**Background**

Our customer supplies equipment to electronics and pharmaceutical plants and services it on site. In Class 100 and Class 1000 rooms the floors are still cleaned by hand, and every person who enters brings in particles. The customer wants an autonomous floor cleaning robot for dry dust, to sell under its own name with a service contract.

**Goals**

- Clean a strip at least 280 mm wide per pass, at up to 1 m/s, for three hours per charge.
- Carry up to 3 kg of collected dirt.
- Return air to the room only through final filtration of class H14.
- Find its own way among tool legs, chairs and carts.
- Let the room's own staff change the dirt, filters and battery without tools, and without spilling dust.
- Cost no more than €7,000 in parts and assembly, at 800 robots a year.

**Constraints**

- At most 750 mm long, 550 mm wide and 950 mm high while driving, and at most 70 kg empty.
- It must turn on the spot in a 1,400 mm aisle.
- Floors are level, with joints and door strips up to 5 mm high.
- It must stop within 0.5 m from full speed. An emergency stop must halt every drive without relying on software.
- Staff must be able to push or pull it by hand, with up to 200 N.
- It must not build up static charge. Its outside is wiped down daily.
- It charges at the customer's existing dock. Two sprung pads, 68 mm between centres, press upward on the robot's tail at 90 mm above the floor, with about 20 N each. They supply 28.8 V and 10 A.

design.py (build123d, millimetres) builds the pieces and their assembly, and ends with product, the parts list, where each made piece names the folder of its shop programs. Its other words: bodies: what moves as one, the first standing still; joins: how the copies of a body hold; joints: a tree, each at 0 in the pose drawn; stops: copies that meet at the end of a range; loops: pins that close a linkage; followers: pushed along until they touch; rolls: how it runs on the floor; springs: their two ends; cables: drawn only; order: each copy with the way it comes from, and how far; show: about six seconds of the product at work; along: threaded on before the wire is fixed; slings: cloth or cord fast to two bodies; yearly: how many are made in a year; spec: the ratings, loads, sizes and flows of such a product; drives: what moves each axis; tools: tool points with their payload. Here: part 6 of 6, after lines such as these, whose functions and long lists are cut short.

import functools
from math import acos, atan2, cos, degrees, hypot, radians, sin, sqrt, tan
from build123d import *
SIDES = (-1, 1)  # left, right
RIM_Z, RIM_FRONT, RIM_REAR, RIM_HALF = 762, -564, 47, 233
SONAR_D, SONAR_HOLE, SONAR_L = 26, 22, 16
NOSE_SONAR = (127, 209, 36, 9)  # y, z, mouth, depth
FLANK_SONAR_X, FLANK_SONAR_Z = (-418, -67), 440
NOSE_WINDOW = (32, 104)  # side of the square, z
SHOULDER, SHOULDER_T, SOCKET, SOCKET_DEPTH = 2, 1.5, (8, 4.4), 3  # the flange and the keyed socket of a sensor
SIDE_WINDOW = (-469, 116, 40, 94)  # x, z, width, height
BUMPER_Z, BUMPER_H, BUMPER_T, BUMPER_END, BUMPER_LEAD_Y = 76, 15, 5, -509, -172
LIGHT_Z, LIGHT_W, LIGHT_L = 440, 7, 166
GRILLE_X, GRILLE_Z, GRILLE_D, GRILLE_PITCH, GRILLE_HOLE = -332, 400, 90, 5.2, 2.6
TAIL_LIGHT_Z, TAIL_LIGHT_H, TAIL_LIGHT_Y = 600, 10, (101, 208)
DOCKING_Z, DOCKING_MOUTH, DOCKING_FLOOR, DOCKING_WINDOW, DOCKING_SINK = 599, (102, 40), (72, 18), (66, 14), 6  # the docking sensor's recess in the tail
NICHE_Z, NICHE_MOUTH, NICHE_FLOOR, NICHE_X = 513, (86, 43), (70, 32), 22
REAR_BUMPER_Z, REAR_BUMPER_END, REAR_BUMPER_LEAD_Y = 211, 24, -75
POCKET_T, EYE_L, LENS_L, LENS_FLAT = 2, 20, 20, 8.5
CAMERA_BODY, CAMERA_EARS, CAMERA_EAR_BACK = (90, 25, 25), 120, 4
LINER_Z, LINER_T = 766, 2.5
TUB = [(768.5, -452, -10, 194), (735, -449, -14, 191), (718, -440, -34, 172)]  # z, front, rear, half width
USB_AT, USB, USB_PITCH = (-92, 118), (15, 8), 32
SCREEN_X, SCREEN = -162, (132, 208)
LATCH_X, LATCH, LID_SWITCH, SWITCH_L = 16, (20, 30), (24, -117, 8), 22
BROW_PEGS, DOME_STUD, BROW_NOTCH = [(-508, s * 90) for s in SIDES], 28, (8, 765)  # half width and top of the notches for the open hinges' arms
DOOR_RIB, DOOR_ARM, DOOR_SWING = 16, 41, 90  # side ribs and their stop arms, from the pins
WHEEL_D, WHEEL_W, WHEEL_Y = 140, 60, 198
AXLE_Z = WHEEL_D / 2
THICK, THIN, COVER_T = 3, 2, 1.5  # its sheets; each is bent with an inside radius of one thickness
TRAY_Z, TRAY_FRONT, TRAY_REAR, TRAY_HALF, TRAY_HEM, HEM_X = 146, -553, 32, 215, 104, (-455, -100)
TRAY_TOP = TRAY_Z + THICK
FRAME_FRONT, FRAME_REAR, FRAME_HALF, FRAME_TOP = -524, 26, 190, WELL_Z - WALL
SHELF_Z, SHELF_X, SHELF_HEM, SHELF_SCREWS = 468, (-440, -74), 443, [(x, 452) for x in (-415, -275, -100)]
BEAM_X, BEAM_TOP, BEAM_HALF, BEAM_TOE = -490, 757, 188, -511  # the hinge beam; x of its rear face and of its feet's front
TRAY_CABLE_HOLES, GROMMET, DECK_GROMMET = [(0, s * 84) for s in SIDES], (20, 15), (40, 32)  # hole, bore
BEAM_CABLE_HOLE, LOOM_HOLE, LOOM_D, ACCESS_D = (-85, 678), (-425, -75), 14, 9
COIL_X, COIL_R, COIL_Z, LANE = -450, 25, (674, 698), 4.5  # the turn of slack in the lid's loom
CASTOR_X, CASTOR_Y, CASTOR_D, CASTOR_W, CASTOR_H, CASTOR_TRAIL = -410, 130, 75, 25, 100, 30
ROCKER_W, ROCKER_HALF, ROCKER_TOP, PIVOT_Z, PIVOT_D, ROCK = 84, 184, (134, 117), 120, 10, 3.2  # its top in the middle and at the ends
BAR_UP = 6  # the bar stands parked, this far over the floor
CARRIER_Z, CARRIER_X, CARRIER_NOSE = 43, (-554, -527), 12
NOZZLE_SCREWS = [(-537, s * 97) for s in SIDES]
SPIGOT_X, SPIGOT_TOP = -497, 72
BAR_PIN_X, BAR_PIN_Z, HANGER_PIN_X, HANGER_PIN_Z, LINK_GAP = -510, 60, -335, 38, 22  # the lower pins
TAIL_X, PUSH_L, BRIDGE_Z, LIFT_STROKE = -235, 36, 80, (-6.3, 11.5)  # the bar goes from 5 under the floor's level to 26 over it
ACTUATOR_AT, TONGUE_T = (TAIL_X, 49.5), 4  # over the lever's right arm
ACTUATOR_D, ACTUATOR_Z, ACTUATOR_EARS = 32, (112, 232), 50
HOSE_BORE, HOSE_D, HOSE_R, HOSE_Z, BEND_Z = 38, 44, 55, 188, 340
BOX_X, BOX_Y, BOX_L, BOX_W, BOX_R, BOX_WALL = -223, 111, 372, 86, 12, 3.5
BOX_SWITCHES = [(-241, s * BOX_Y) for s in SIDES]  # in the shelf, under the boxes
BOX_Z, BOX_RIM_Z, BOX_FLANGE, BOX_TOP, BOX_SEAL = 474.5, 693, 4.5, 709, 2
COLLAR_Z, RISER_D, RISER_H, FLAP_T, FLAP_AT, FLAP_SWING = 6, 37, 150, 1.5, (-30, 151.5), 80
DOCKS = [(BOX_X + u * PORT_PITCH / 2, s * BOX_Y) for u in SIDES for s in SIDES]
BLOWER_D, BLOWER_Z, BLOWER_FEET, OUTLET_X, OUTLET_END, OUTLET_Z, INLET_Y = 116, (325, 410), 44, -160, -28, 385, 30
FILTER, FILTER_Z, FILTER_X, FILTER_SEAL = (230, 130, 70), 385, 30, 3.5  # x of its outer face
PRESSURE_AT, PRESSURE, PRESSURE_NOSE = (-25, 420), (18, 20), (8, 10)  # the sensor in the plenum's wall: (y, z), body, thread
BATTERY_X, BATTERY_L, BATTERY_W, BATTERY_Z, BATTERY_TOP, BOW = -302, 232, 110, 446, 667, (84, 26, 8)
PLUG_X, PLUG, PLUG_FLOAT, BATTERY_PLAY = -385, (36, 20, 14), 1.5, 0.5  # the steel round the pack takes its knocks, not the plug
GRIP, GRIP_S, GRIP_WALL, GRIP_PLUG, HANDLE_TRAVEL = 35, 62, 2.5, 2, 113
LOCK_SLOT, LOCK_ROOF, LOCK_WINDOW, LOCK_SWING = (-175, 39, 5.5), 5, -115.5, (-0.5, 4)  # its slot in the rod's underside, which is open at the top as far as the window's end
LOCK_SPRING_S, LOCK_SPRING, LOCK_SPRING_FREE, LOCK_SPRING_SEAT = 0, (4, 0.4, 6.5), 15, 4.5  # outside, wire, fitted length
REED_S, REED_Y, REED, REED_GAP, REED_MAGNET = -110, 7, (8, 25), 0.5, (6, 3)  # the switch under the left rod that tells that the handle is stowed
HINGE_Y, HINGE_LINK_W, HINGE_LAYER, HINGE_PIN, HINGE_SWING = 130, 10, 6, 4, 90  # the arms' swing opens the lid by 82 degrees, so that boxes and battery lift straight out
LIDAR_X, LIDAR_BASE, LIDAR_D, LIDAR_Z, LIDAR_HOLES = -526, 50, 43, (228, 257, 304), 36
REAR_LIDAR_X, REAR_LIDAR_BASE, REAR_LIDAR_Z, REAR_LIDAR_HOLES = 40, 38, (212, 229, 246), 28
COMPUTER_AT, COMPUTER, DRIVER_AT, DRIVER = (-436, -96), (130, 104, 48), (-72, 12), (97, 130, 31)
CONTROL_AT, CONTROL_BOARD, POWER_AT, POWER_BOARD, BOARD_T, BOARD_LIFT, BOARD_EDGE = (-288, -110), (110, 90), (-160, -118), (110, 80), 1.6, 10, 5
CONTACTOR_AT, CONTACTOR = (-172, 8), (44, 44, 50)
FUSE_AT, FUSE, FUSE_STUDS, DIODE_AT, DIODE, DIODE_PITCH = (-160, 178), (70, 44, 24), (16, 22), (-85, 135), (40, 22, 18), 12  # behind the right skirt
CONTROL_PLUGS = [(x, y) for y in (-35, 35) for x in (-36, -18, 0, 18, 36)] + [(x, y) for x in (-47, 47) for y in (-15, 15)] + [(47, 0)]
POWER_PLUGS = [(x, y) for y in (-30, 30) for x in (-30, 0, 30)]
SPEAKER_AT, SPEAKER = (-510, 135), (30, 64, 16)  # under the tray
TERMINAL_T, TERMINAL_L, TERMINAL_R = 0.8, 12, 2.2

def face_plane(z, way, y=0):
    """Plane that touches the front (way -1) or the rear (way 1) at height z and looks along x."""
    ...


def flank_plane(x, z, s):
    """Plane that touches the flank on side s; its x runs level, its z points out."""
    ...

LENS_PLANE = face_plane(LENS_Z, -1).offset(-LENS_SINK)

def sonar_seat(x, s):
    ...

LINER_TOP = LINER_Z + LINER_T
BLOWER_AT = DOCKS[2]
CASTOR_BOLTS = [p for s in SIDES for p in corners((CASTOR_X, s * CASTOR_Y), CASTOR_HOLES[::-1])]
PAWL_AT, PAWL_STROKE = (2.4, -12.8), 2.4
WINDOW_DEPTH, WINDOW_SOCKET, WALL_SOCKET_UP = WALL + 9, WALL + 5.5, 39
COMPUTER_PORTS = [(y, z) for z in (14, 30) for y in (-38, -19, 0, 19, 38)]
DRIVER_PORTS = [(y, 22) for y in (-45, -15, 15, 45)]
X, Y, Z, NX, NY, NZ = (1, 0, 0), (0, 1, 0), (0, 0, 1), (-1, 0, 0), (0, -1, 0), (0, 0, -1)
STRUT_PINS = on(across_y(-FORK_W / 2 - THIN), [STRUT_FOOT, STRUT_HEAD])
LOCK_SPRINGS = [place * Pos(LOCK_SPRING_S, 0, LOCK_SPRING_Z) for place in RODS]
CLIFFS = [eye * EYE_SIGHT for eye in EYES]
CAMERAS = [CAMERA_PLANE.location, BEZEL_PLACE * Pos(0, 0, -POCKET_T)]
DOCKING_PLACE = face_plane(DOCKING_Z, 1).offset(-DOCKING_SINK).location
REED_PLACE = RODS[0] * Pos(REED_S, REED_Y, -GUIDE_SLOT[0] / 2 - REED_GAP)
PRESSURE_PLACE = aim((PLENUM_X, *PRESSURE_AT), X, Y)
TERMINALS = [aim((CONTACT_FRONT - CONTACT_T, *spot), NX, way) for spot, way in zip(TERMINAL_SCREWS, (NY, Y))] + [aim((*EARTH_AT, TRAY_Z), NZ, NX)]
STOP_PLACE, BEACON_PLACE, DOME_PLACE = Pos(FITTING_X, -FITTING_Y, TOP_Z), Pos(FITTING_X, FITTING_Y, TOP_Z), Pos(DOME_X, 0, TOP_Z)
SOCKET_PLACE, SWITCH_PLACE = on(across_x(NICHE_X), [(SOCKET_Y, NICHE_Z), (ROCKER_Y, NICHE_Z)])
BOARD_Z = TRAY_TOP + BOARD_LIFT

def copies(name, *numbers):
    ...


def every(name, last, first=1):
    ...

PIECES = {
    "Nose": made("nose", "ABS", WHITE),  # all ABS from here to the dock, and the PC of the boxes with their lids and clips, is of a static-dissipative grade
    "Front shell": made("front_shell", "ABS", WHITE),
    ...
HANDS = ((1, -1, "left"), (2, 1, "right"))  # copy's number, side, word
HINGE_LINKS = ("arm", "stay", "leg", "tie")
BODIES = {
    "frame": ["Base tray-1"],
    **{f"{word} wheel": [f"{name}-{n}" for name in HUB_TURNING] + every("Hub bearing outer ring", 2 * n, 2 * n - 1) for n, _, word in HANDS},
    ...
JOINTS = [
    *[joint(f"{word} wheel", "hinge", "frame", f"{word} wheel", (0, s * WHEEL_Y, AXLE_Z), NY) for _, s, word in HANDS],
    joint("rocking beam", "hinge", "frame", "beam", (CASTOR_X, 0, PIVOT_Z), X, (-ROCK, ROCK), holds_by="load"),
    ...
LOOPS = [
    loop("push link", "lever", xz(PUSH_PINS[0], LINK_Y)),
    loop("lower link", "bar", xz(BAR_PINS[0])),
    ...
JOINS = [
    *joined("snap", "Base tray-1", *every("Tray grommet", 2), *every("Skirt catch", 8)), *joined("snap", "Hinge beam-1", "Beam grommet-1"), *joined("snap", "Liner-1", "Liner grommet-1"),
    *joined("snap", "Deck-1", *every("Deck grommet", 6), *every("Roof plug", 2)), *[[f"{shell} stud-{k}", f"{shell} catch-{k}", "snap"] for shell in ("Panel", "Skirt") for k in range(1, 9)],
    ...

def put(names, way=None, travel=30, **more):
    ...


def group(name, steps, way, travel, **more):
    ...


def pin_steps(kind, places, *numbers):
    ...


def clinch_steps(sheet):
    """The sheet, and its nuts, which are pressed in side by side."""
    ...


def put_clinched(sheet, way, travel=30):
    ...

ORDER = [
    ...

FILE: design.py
    *group("lid", [
        put("Lid-1"), put(every("Lid insert", 6), NZ, 12), put("Screen-1", NZ), put(every("Screen screw", 4), NZ),
        put(["Stop button body-1", "Stop button head-1"], Z, 40), put(["Beacon base-1", "Beacon lens-1"], Z), put(every("Panel nut", 2), NZ),
        *put_clinched("Lid spine", NZ), put(every("Spine screw", 6), NZ),
        *group("liner", [put("Liner-1"), put("Liner grommet-1", NZ, 10), put("USB socket-1", Z, 60), put(every("USB screw", 2), NZ)], NZ, 60), put("Striker-1", NZ), put(every("Liner screw", 10), NZ),
        *[put([f"Hinge {part}-{n}" for part in ("base", "leaf", *HINGE_LINKS)], NZ, 70) for n, _, _ in HANDS], put(every("Hinge leaf screw", 4), NZ),
        *group("gas spring", [put(["Gas spring tube-1", "Gas spring rod-1"]), put(copies("Strut bracket", 1, 4), Y), put(copies("Strut bracket", 2, 3), NY), *pin_steps("Strut", STRUT_PINS, 1, 2)], NZ, 80),
        put(every("Strut screw", 8, 5), NZ, 60),
        *group("hinge beam", [*clinch_steps("Hinge beam"), put("Beam grommet-1", X, 10)], NX, 60),
        put(every("Hinge base screw", 4), NX), put(every("Strut screw", 4), X), put(every("Loom tie", 2), in_place="tied")], Z, 140, aside={"Latch pawl-1": [PAWL_STROKE, 0, 0]}),
    put(every("Beam screw", 4), Z, 130), put("Brow-1", Z, 40), put(["Dome camera base-1", "Dome camera-1"], Z, 40),
]


def way(body, d, start, end, axes, *stops):
    """A cable's way in straight runs along the axes named; each run ends at the next stop, an axis's last run at the end. A start or end in a slanted socket is a list of two points."""
    start, end = ([Vector(p) for p in (tip if isinstance(tip, list) else [tip])] for tip in (start, end))
    points, stops, end = start, list(stops), end[::-1]
    for k, axis in enumerate(axes):
        corner, i = list(points[-1]), "xyz".index(axis)
        corner[i] = stops.pop(0) if axis in axes[k + 1:] else tuple(end[0])[i]
        points.append(Vector(corner))
    points[-1:] = end
    headings = [(b - a).normalized() for a, b in zip(points, points[1:])]
    bends = [0, *(3.2 * d * tan(radians(a.get_angle(b) / 2)) for a, b in zip(headings, headings[1:])), 0]
    return [waypoint(body, p, heading) for k, heading in enumerate(headings) for p in (points[k] + heading * bends[k], points[k + 1] - heading * bends[k + 1])]


def waypoint(body, at, heading):
    return [body, [round(v, 2) for v in at], [round(v, 3) for v in Vector(heading).normalized()]]


def lead(d, finish, *route):
    return {"d": d, "finish": finish, "through": way("frame", d, *route)}


def lid_lead(d, lane, start, below, end, above):
    """Through the hinge beam's grommet, round a whole turn of slack and into the liner: 230 mm between the ties, where the open lid needs 190."""
    (y, z), r, (low, high) = BEAM_CABLE_HOLE, COIL_R - LANE * lane, COIL_Z
    coil = [waypoint("frame" if k < 4 else "lid", (COIL_X + r * sin(radians(90 * k)), y + COIL_R - r * cos(radians(90 * k)), low + (high - low) * k / 4), (cos(radians(90 * k)), sin(radians(90 * k)), 0.15)) for k in range(5)]
    y, hole = y + LANE * lane, (LOOM_HOLE[0], LOOM_HOLE[1] + LANE * lane)
    through = way("frame", d, start, (BEAM_X - 10, y, z), *below) + [waypoint("frame", (BEAM_X + 5, y, z), X), *coil, waypoint("lid", (*hole, TUB[-1][0]), Z)]
    return {"d": d, "finish": SHEATH, "through": through + way("lid", d, (*hole, TUB[-1][0] + 9), end, *above)}


def behind(place, depth, across=0, up=0):
    return (place * Pos(across, up, -depth)).position


def control(k):
    return (CONTROL_AT[0] + CONTROL_PLUGS[k - 1][0], CONTROL_AT[1] + CONTROL_PLUGS[k - 1][1], BOARD_Z + BOARD_T)


def power(k, pole=0):
    return (POWER_AT[0] + POWER_PLUGS[k - 1][0] + 5 * pole, POWER_AT[1] + POWER_PLUGS[k - 1][1], BOARD_Z + BOARD_T)


def port(at, size, ports, end, k, pole=0):
    return (at[0] + end * (size[0] / 2 + 5), at[1] + ports[k][0] + 5 * pole, TRAY_TOP + ports[k][1])


def computer(end, k, pole=0):
    return port(COMPUTER_AT, COMPUTER, COMPUTER_PORTS, end, k, pole)


def driver(end, k, pole=0):
    return port(DRIVER_AT, DRIVER, DRIVER_PORTS, end, k, pole)


def lug(x, y, top, side):
    """Where a ring terminal leaves a stud: from its top, or sideways."""
    return (x + 5 * side[0], y + 5 * side[1], top - 2 * (side != Z))


def fuse(k, side=Z, row=1):
    """The outer row, from the front: 40 A out, both studs of the battery bar, 15 A in."""
    return lug(FUSE_AT[0] + FUSE_STUDS[0] * (k - 1.5), FUSE_AT[1] + row * FUSE_STUDS[1] / 2, TRAY_TOP + FUSE[2] + 6, side)


def return_bar(k, side=Z):
    return fuse(k, side, -1)


def diode(k):
    """From the front: cathode, the socket's anode, the dock's anode."""
    return (DIODE_AT[0] + DIODE_PITCH * (k - 1), DIODE_AT[1], TRAY_TOP + DIODE[2] + 4)


def contactor(u, v, side=Z):
    return lug(CONTACTOR_AT[0] + 12 * u, CONTACTOR_AT[1] + 12 * v, TRAY_TOP + CONTACTOR[2] + 8, side)


def battery(u, v):
    return (PLUG_X + 6 * u, 10 * v, BATTERY_Z - THIN - 14)


def terminal(k):
    return (TERMINALS[k] * Pos(TERMINAL_L, 0, TERMINAL_R)).position


def box_switch_lead(s, pole):
    return (BOX_SWITCHES[0][0], s * BOX_Y + 1.6 * pole, SHELF_Z - SWITCH_L)


def blower(pole):
    return (BLOWER_AT[0] - BLOWER_FEET - 8.7, BLOWER_AT[1] + 5 * pole, BLOWER_Z[0] + 15)


def flank_sonar(s, k, pole):
    return behind(sonar_seat(FLANK_SONAR_X[k], s).location, SONAR_L - SOCKET_DEPTH, 2 * pole)


def nose_sonar(s, pole):
    return behind(face_plane(NOSE_SONAR[1], -1, s * NOSE_SONAR[0]).location, NOSE_SONAR[3] + SONAR_L - SOCKET_DEPTH, 2 * pole)


def wall_sensor(s, pole):
    return behind(flank_plane(*SIDE_WINDOW[:2], s).location, WINDOW_DEPTH - SOCKET_DEPTH, 2 * pole, WALL_SOCKET_UP)


def side_socket(place, width, pole):
    return behind(place, WINDOW_SOCKET, (width / 2 - SHOULDER - SOCKET_DEPTH) * pole)


def nose_sensor(pole):
    return side_socket(face_plane(NOSE_WINDOW[1], -1).location, NOSE_WINDOW[0], pole)


def cliff_sensor(s, pole):
    return [behind(CLIFFS[s > 0], depth, 2 * pole) for depth in (EYE_L - SOCKET_DEPTH, EYE_L + 8)]


def on_wall(z, end, y, depth):
    return behind(face_plane(z, end, y).location, depth)


def bond(*points):
    return {"d": 2, "finish": EARTH, "through": [waypoint(*point) for point in points]}


NOZZLE_HEAD = (*NOZZLE_SCREWS[1], CARRIER_Z + THICK + 2)
PLUS, MINUS, SHEATH, EARTH = "red rubber", "black rubber", "grey rubber", "#7da62a rubber"

# Rails
#   25.6 V, 40 A   battery, 40 A fuse; all returns meet on the fuse block's bar
#   25.6 V, 40 A   behind the contactor: servo driver (2 x 7 A, 2 x 15 A peak) and blower (10 A)
#   25.6 V, 5 A    power board J4, through its fuse: the contactor's coil (J6), and behind the main switch (J3) the 12 V converter, stop button and control board
#   12 V, 5 A      power board J1: computer, which feeds the screen, cameras, lidars and speaker from its ports
#   25.6 V, 1.5 A  power board J2, with both stop channels: control board, which makes 12 V for the lights and 5 V for both sensor buses
#   25.6 V, 1 A    SAFE, behind the stop relay: the servo driver's enable input (J9), the actuator's bridge (J10), the blower's speed gate (J13) and the contactor's off-delay
#   28.8 V, 10 A   dock contacts and charge socket, each through its own diode, in 2.5 mm2 to the 15 A fuse; from its bar the charge takes the battery's main leads and 60 A poles
# One contact of the stop button (power board J5), both box switches and the lid switch (control board J14) and the watchdog each drop the stop relay;
# the button's other contact opens SAFE itself. Blower and bar lift stop, and the servo driver brakes the wheels, in 0.7 s from 1 m/s, on the battery's supply:
# the contactor drops only 1.2 to 2.5 s later (a stop of category 1). All stay off until the operator starts again on the screen.
# The bumpers (J1, J5) don't drop the relay: each feeds the driver's travel permit for its own direction (J9), so the robot stops, backs off and goes on.
# The handle's switch (J15) lies ahead of both, so that the robot doesn't drive with its handle out.
# Each hub motor's phases, Hall sensors and encoder share one cable to the servo driver; the robot works on level floors, and has no holding brake.
# The control board sets the blower's speed and reads its tacho (J13); with the pressure sensor on the upper bus, that shows a full bag, a blocked hose, and a missing or spent filter.
# The servo driver reports its supply over CAN, which shows a welded contactor.
# Static goes from the suction hose's helix to the bar, to the tray, to the rocking beam, and through the castors into the floor.
# The skin drains through its screws and ball studs into the sheets, whose paint is masked at these holes and wherever posts, frames and hinges are screwed on.
# The nozzle, docks and filter housing drain through their screws, and the boxes through the docks' rims.
# The cables are sleeved into looms and tied to the frames; the sleeves, and all ties but the lid loom's, are left out
CABLES = [
    *[lead(6, MINUS, driver(1, k), (0, s * (WHEEL_Y - 8), AXLE_Z), "xyzy", s * TRAY_CABLE_HOLES[-1][1]) for s, k in ((-1, 0), (1, 2))],  # hub motors
    lead(5, PLUS, battery(0, 1), fuse(1), "zyxyz", 228, 148),  # battery to fuse
    lead(5, MINUS, battery(0, -1), return_bar(0, NX), "zyxyzx", 216, 130, -222),  # battery return
    lead(5, PLUS, fuse(0), contactor(-1, 1), "zyz", 250),  # fuse to contactor
    lead(4, PLUS, contactor(1, 1), driver(-1, 3, -1), "zyzx", 225),  # servo driver
    lead(4, MINUS, return_bar(2, NY), driver(-1, 3, 1), "yx"),  # servo driver
    lead(4, PLUS, contactor(1, 1, X), blower(1), "xzxyx", -120, -220),  # blower
    lead(4, MINUS, return_bar(2), blower(0), "zyxyzyx", 295, 140, -235, -40),  # blower
    lead(4, PLUS, contactor(-1, 1, NX), power(4), "xyxz", -216),  # power board
    lead(4, MINUS, return_bar(0), power(4, 1), "zxzyxz", 205, -212, 270),  # power board
    lead(2, PLUS, power(6), contactor(-1, -1), "zxyz", 225),  # contactor's coil
    lead(2, MINUS, power(6, 1), contactor(1, -1), "zxyz", 220),  # contactor's coil
    lead(4, SHEATH, power(1), computer(1, 5), "zyxyx", -180, -230),  # computer's supply
    lead(4, SHEATH, power(2), control(4), "zyxyz", 175, -115),  # control board's supply
    lead(4, SHEATH, power(3), behind(SWITCH_PLACE, 17), "zyxzyxzx", 300, -195, 30, 480, -10),  # main switch
    lead(3.5, PLUS, terminal(1), diode(2), "yzxyz", TRAY_CABLE_HOLES[1][1], 215),  # dock contact
    lead(3.5, MINUS, terminal(0), return_bar(3, X), "yzyxyzx", TRAY_CABLE_HOLES[0][1], 228, 144, -105),  # dock contact
    lead(3.5, PLUS, diode(1), behind(SOCKET_PLACE, 12, 4), "zyxzxyx", 240, -2, -108, -50),  # charge socket
    lead(3.5, MINUS, return_bar(3), [behind(SOCKET_PLACE, 12, -4), (-80, 0, NICHE_Z)], "zxyzx", 246, -113),  # charge socket
    lead(3.5, PLUS, diode(0), fuse(3), "zyxz", 205),  # diodes to fuse
    lead(3, SHEATH, control(12), computer(1, 9), "zyx"),  # link to the computer
    lead(4, SHEATH, control(9), driver(-1, 0), "zyzx", 200),  # CAN, enable and travel permits to the servo driver
    lead(3, SHEATH, control(8), battery(-1, 0), "zxyz", 235),  # CAN to the battery
    lead(4, SHEATH, control(13), blower(-1), "zyzyx", 290, -35),  # blower's speed and tacho
    lead(4, SHEATH, control(10), (*ACTUATOR_AT, ACTUATOR_Z[1]), "zxyxz", 300, -205),  # actuator
    lead(4, SHEATH, computer(-1, 9), (LIDAR_X + LIDAR_BASE / 2, -15, LIDAR_Z[0] + 12), "xzxyx", -520, -485),  # front lidar
    lead(3, SHEATH, computer(1, 8), (REAR_LIDAR_X - REAR_LIDAR_BASE / 2, 0, REAR_LIDAR_Z[0] + 8), "xzyx", -340),  # rear lidar
    lead(4, SHEATH, computer(-1, 8), behind(CAMERAS[0], CAMERA_BODY[2], 30), "xyxzx", -530, -455),  # lower depth camera
    lead(4, SHEATH, computer(-1, 7), behind(CAMERAS[1], 15, 25, -CAMERA_BODY[1] / 2), "xzyxzxz", -525, 220, -455, 570),  # upper depth camera
    lead(3, SHEATH, computer(-1, 6), behind(LENS_PLANE.location, LENS_L - SOCKET_DEPTH), "xzxyzyx", -520, 205, -455, -35),  # colour camera
    lead(3, SHEATH, computer(-1, 5), behind(DOME_PLACE, DOME_STUD), "xzxyzyxzyz", -520, 205, -450, -25, 650, -50, 742),  # dome camera
    *[lead(2, colour, computer(1, 6, u / 2), (SPEAKER_AT[0] - 10 + 2 * u, SPEAKER_AT[1] - SPEAKER[1] / 2, TRAY_Z - 12), "xzyxzy", -352, 155 + 1.5 * u, 26) for u, colour in ((-1, PLUS), (1, MINUS))],  # speaker
    lid_lead(4, 1, computer(1, 7), ("xzxyzyxzx", -350, 210, -445, -25, 650, -515), (SCREEN_X - 40, -42, LINER_TOP - 8), ("zxyx", -380)),  # screen
    {"d": 4, "finish": SHEATH, "through": way("lid", 4, (*USB_AT, TUB[-1][0] + LINER_T + 22), (SCREEN_X + 40, 40, LINER_TOP - 8), "zyx")},  # USB socket
    lid_lead(4, -1, power(5), ("zyxzyxzx", 215, -35, -450, 645, -515), behind(STOP_PLACE, 24, -7.5), ("zxyx", -365)),  # stop button
    lid_lead(4, 0, control(7), ("zyxzxzyx", 210, -20, -450, 650, -530), behind(BEACON_PLACE, 12), ("zxyz", 750)),  # beacon
    lead(3, SHEATH, control(14), box_switch_lead(1, -1), "zyzyz", 285, -30, 415),  # red box's switch
    lead(3, SHEATH, box_switch_lead(1, 1), box_switch_lead(-1, 1), "zyz", 425),  # grey box's switch
    lead(3, SHEATH, box_switch_lead(-1, -1), (*LID_SWITCH[:2], RIM_Z - SWITCH_L), "zyxzxyz", 320, -180, -5, 575),  # lid switch
    lead(3, SHEATH, control(15), [behind(REED_PLACE, REED[1] + run) for run in (0, 12)], "zyzyxzxz", 290, -25, 324, 0, 550),  # handle's switch
    lead(4, SHEATH, control(6), on_wall(LIGHT_Z - 70, -1, 0, 5), "zyxzyx", 210, -30, -440),  # front light
    lead(4, SHEATH, control(3), on_wall(TAIL_LIGHT_Z, 1, -120, 5), "zyxzyzx", 295, -200, 30, 565),  # tail lights
    lead(4, SHEATH, on_wall(TAIL_LIGHT_Z, 1, -110, 5), on_wall(TAIL_LIGHT_Z, 1, 110, 5), "xyx", 24),  # tail lights
    lead(4, SHEATH, control(1), on_wall(BUMPER_Z, -1, BUMPER_LEAD_Y, 0), "zxzyxzx", 205, -555, 110, -500),  # front bumper
    lead(4, SHEATH, control(5), on_wall(REAR_BUMPER_Z, 1, REAR_BUMPER_LEAD_Y, 0), "zxyx", -180),  # rear bumper
    lead(3, SHEATH, control(11), wall_sensor(-1, 1), "zyzxy", 185, -160),  # lower sensor bus
    lead(3, SHEATH, wall_sensor(-1, -1), nose_sonar(-1, 1), "yzyx", -155),  # lower sensor bus
    lead(3, SHEATH, nose_sonar(-1, -1), nose_sensor(1), "xzxzy", -525, 185),  # lower sensor bus
    lead(3, SHEATH, nose_sensor(-1), nose_sonar(1, 1), "yzxzx", 185, -530),  # lower sensor bus
    lead(3, SHEATH, nose_sonar(1, -1), wall_sensor(1, 1), "xzy"),  # lower sensor bus
    lead(3, SHEATH, control(2), flank_sonar(-1, 1, 1), "zxyxzxy", 300, -280, -205, 30),  # upper sensor bus
    lead(3, SHEATH, flank_sonar(-1, 1, -1), flank_sonar(-1, 0, 1), "yzxzy", -195, 462),  # upper sensor bus
    lead(3, SHEATH, flank_sonar(-1, 0, -1), cliff_sensor(-1, 1), "yxzyxzx", -195, -455, 590, -500),  # upper sensor bus
    lead(3, SHEATH, cliff_sensor(-1, -1), cliff_sensor(1, 1), "xyx", -499),  # upper sensor bus
    lead(3, SHEATH, cliff_sensor(1, -1), flank_sonar(1, 0, -1), "xzxyzxy", -500, 590, -455, 195),  # upper sensor bus
    lead(3, SHEATH, flank_sonar(1, 0, 1), flank_sonar(1, 1, -1), "yzxzy", 195, 462),  # upper sensor bus
    lead(3, SHEATH, flank_sonar(1, 1, 1), side_socket(DOCKING_PLACE, DOCKING_WINDOW[0], 1), "yzxyzy", 195, 578, 60),  # upper sensor bus
    lead(3, SHEATH, side_socket(DOCKING_PLACE, DOCKING_WINDOW[0], -1), behind(PRESSURE_PLACE, PRESSURE[1] - SOCKET_DEPTH), "yzxyzx", -55, 545, -120),  # upper sensor bus
    bond(("bar", (SPIGOT_X, HOSE_D / 2, 100), Y), ("bar", (-503, 72, 90), (-1, 2, -2)), ("bar", (-522, 90, 57), (-2, 1, 0)), ("bar", NOZZLE_HEAD, NZ)),  # hose to bar
    bond(("bar", NOZZLE_HEAD, Z), ("bar", (-526, 92, 56), (2, -1, 0)), ("bar", (-505, 82, 75), (1, -0.5, 2)), ("frame", terminal(2), X)),  # bar to tray
    bond(("beam", (CASTOR_BOLTS[4][0] - 4, CASTOR_BOLTS[4][1], CASTOR_H - 6), NX), ("frame", (-502, 80, 118), (-1, -1, 3)), ("frame", terminal(2), X)),  # beam to tray
]

WHEEL_SPEED = round(degrees(1000 / AXLE_Z))  # 1 m/s
BAR_DOWN = round(BAR_UP * (TAIL_X - HANGER_PIN_X) / (BAR_PIN_X - HANGER_PIN_X), 1)  # the stroke at which the rollers stand on the floor
product = {
    "name": "Cleanroom floor cleaning robot",
    "yearly": 800,
    "pieces": PIECES,
    "bodies": BODIES,
    "joins": JOINS,
    "joints": JOINTS,
    "loops": LOOPS,
    "stops": [
        {"joint": "rocking beam", "at": -ROCK, "between": ["Rocking beam-1", "Rocker stop-1"]},
        {"joint": "rocking beam", "at": ROCK, "between": ["Rocking beam-1", "Rocker stop-2"]},
        *[{"joint": "bar float.slide", "at": end, "between": ["Link pin-10", "Actuator rod-1"]} for end in (0, LIFT_STROKE[1])],
        *[{"joint": "handle", "at": end, "between": ["Stop screw-1", "Left frame-1"]} for end in (0, HANDLE_TRAVEL)],
        {"joint": "lid", "at": 0, "between": ["Liner-1", "Lid buffer-1"]},
        {"joint": "lid", "at": HINGE_SWING, "between": ["Hinge stay-1", "Hinge base-1"]},
        *[{"joint": f"{word} handle lock", "at": end, "between": [f"Handle pawl-{n}", f"Handle rod-{n}"]} for n, _, word in HANDS for end in LOCK_SWING],
        *[{"joint": "bag flap", "at": end, "between": ["Bag flap-1", "Bag riser-1"]} for end in (0, FLAP_SWING)],
        {"joint": "door", "at": 0, "between": ["Magnet-2", "Magnet-1"]},
        {"joint": "door", "at": DOOR_SWING, "between": ["Rear door-1", "Deck-1"]},
    ],
    "followers": [
        {"joint": "bar float.slide", "between": ["Link pin-10", "Actuator rod-1"], "toward": -1},
        *[{"joint": f"{word} detent", "between": [f"Plunger ball-{n}", f"Handle rod-{n}"], "toward": 1} for n, _, word in HANDS],
        *[{"joint": f"{word} handle lock", "between": [f"Handle pawl-{n}", f"Handle guide-{n}"], "toward": 1} for n, _, word in HANDS],
        {"joint": "latch", "between": ["Latch pawl-1", "Striker-1"], "toward": -1},
    ],
    "springs": [{"copy": f"Pawl spring-{n}", "from": [f"{word} handle pawl", list(LOCK_SPRINGS[n - 1].position)], "to": ["handle", list(behind(LOCK_SPRINGS[n - 1], -LOCK_SPRING[2]))]} for n, _, word in HANDS],
    "slings": [["Suction hose-1", "frame", "bar"]],  # the hose bends with the bar, and never comes taut
    "rolls": {"along": list(NX), "wheels": [[f"{word} {kind}", f"{name}-{n}"] for n, _, word in HANDS for kind, name in (("wheel", "Tyre"), ("castor wheel", "Castor wheel"), ("roller wheel", "Roller wheel"))]},
    "drives": [
        *[{"joint": f"{word} wheel", "by": [f"Hub stator-{n}", f"Hub rotor-{n}"], "rated": 4.5, "peak": 12, "speed": WHEEL_SPEED, "brake": False} for n, _, word in HANDS],
        {"joint": "bar lift", "by": ["Actuator body-1", "Actuator rod-1"], "rated": 150, "peak": 200, "speed": 6, "brake": True},  # its screw locks itself
        {"joint": "blower", "by": ["Blower housing-1", "Blower rotor-1"], "rated": 0.1, "peak": 0.15, "speed": 120000, "brake": False},
    ],
    "tools": [{"on": "Red box-1", "at": [BOX_X, BOX_Y, BOX_Z + 100], "payload_kg": 3}],
    "cables": CABLES,
    "order": ORDER,
    "show": [
        {"move": {"bar lift": LIFT_STROKE[1]}, "seconds": 0.6},
        {"move": {"bar lift": BAR_DOWN, "bag flap": FLAP_SWING}, "seconds": 0.6},
        {"move": {"roll": 500, "blower": 3600}, "light": True, "seconds": 2, "steady": True},
        {"move": {"handle": HANDLE_TRAVEL, "bag flap": 0}, "seconds": 0.8},
        {"move": {"lid": HINGE_SWING, "door": DOOR_SWING}, "seconds": 1.4},
        {"move": {"lid": 0, "door": 0, "handle": 0}, "seconds": 1.2},
    ],
    "spec": {
        "grams": 55000,
        "volts": 25.6, "watts": 340, "run_hours": 3,
        "loads": [{"on": "Grip-1", "newtons": 200, "way": list(way)} for way in (X, NX)],
        "flows": [
            {"of": "air", "bar": 0.07, "in": [SPIGOT_X - 12, 0, BAR_UP + 3], "out": [DOCKS[3][0] + 60, DOCKS[3][1], BOX_Z + 120], "open": {"bag flap": FLAP_SWING}, "bore": 28},  # from the nozzle into the bag
            {"of": "air", "bar": 0.07, "in": [*DOCKS[1], BOX_Z + 60], "out": [*DOCKS[0], BOX_Z + 60], "bore": 28},  # from the red box to the grey one
            *[{"of": "air", "bar": 0.005, "in": [FILTER_X + 7, s * FILTER[0] / 4, FILTER_Z], "out": [GRILLE_X, s * (FRAME_HALF + 20), GRILLE_Z], "bore": 20} for s in SIDES],  # from the filter to each grille
        ],
    },
}
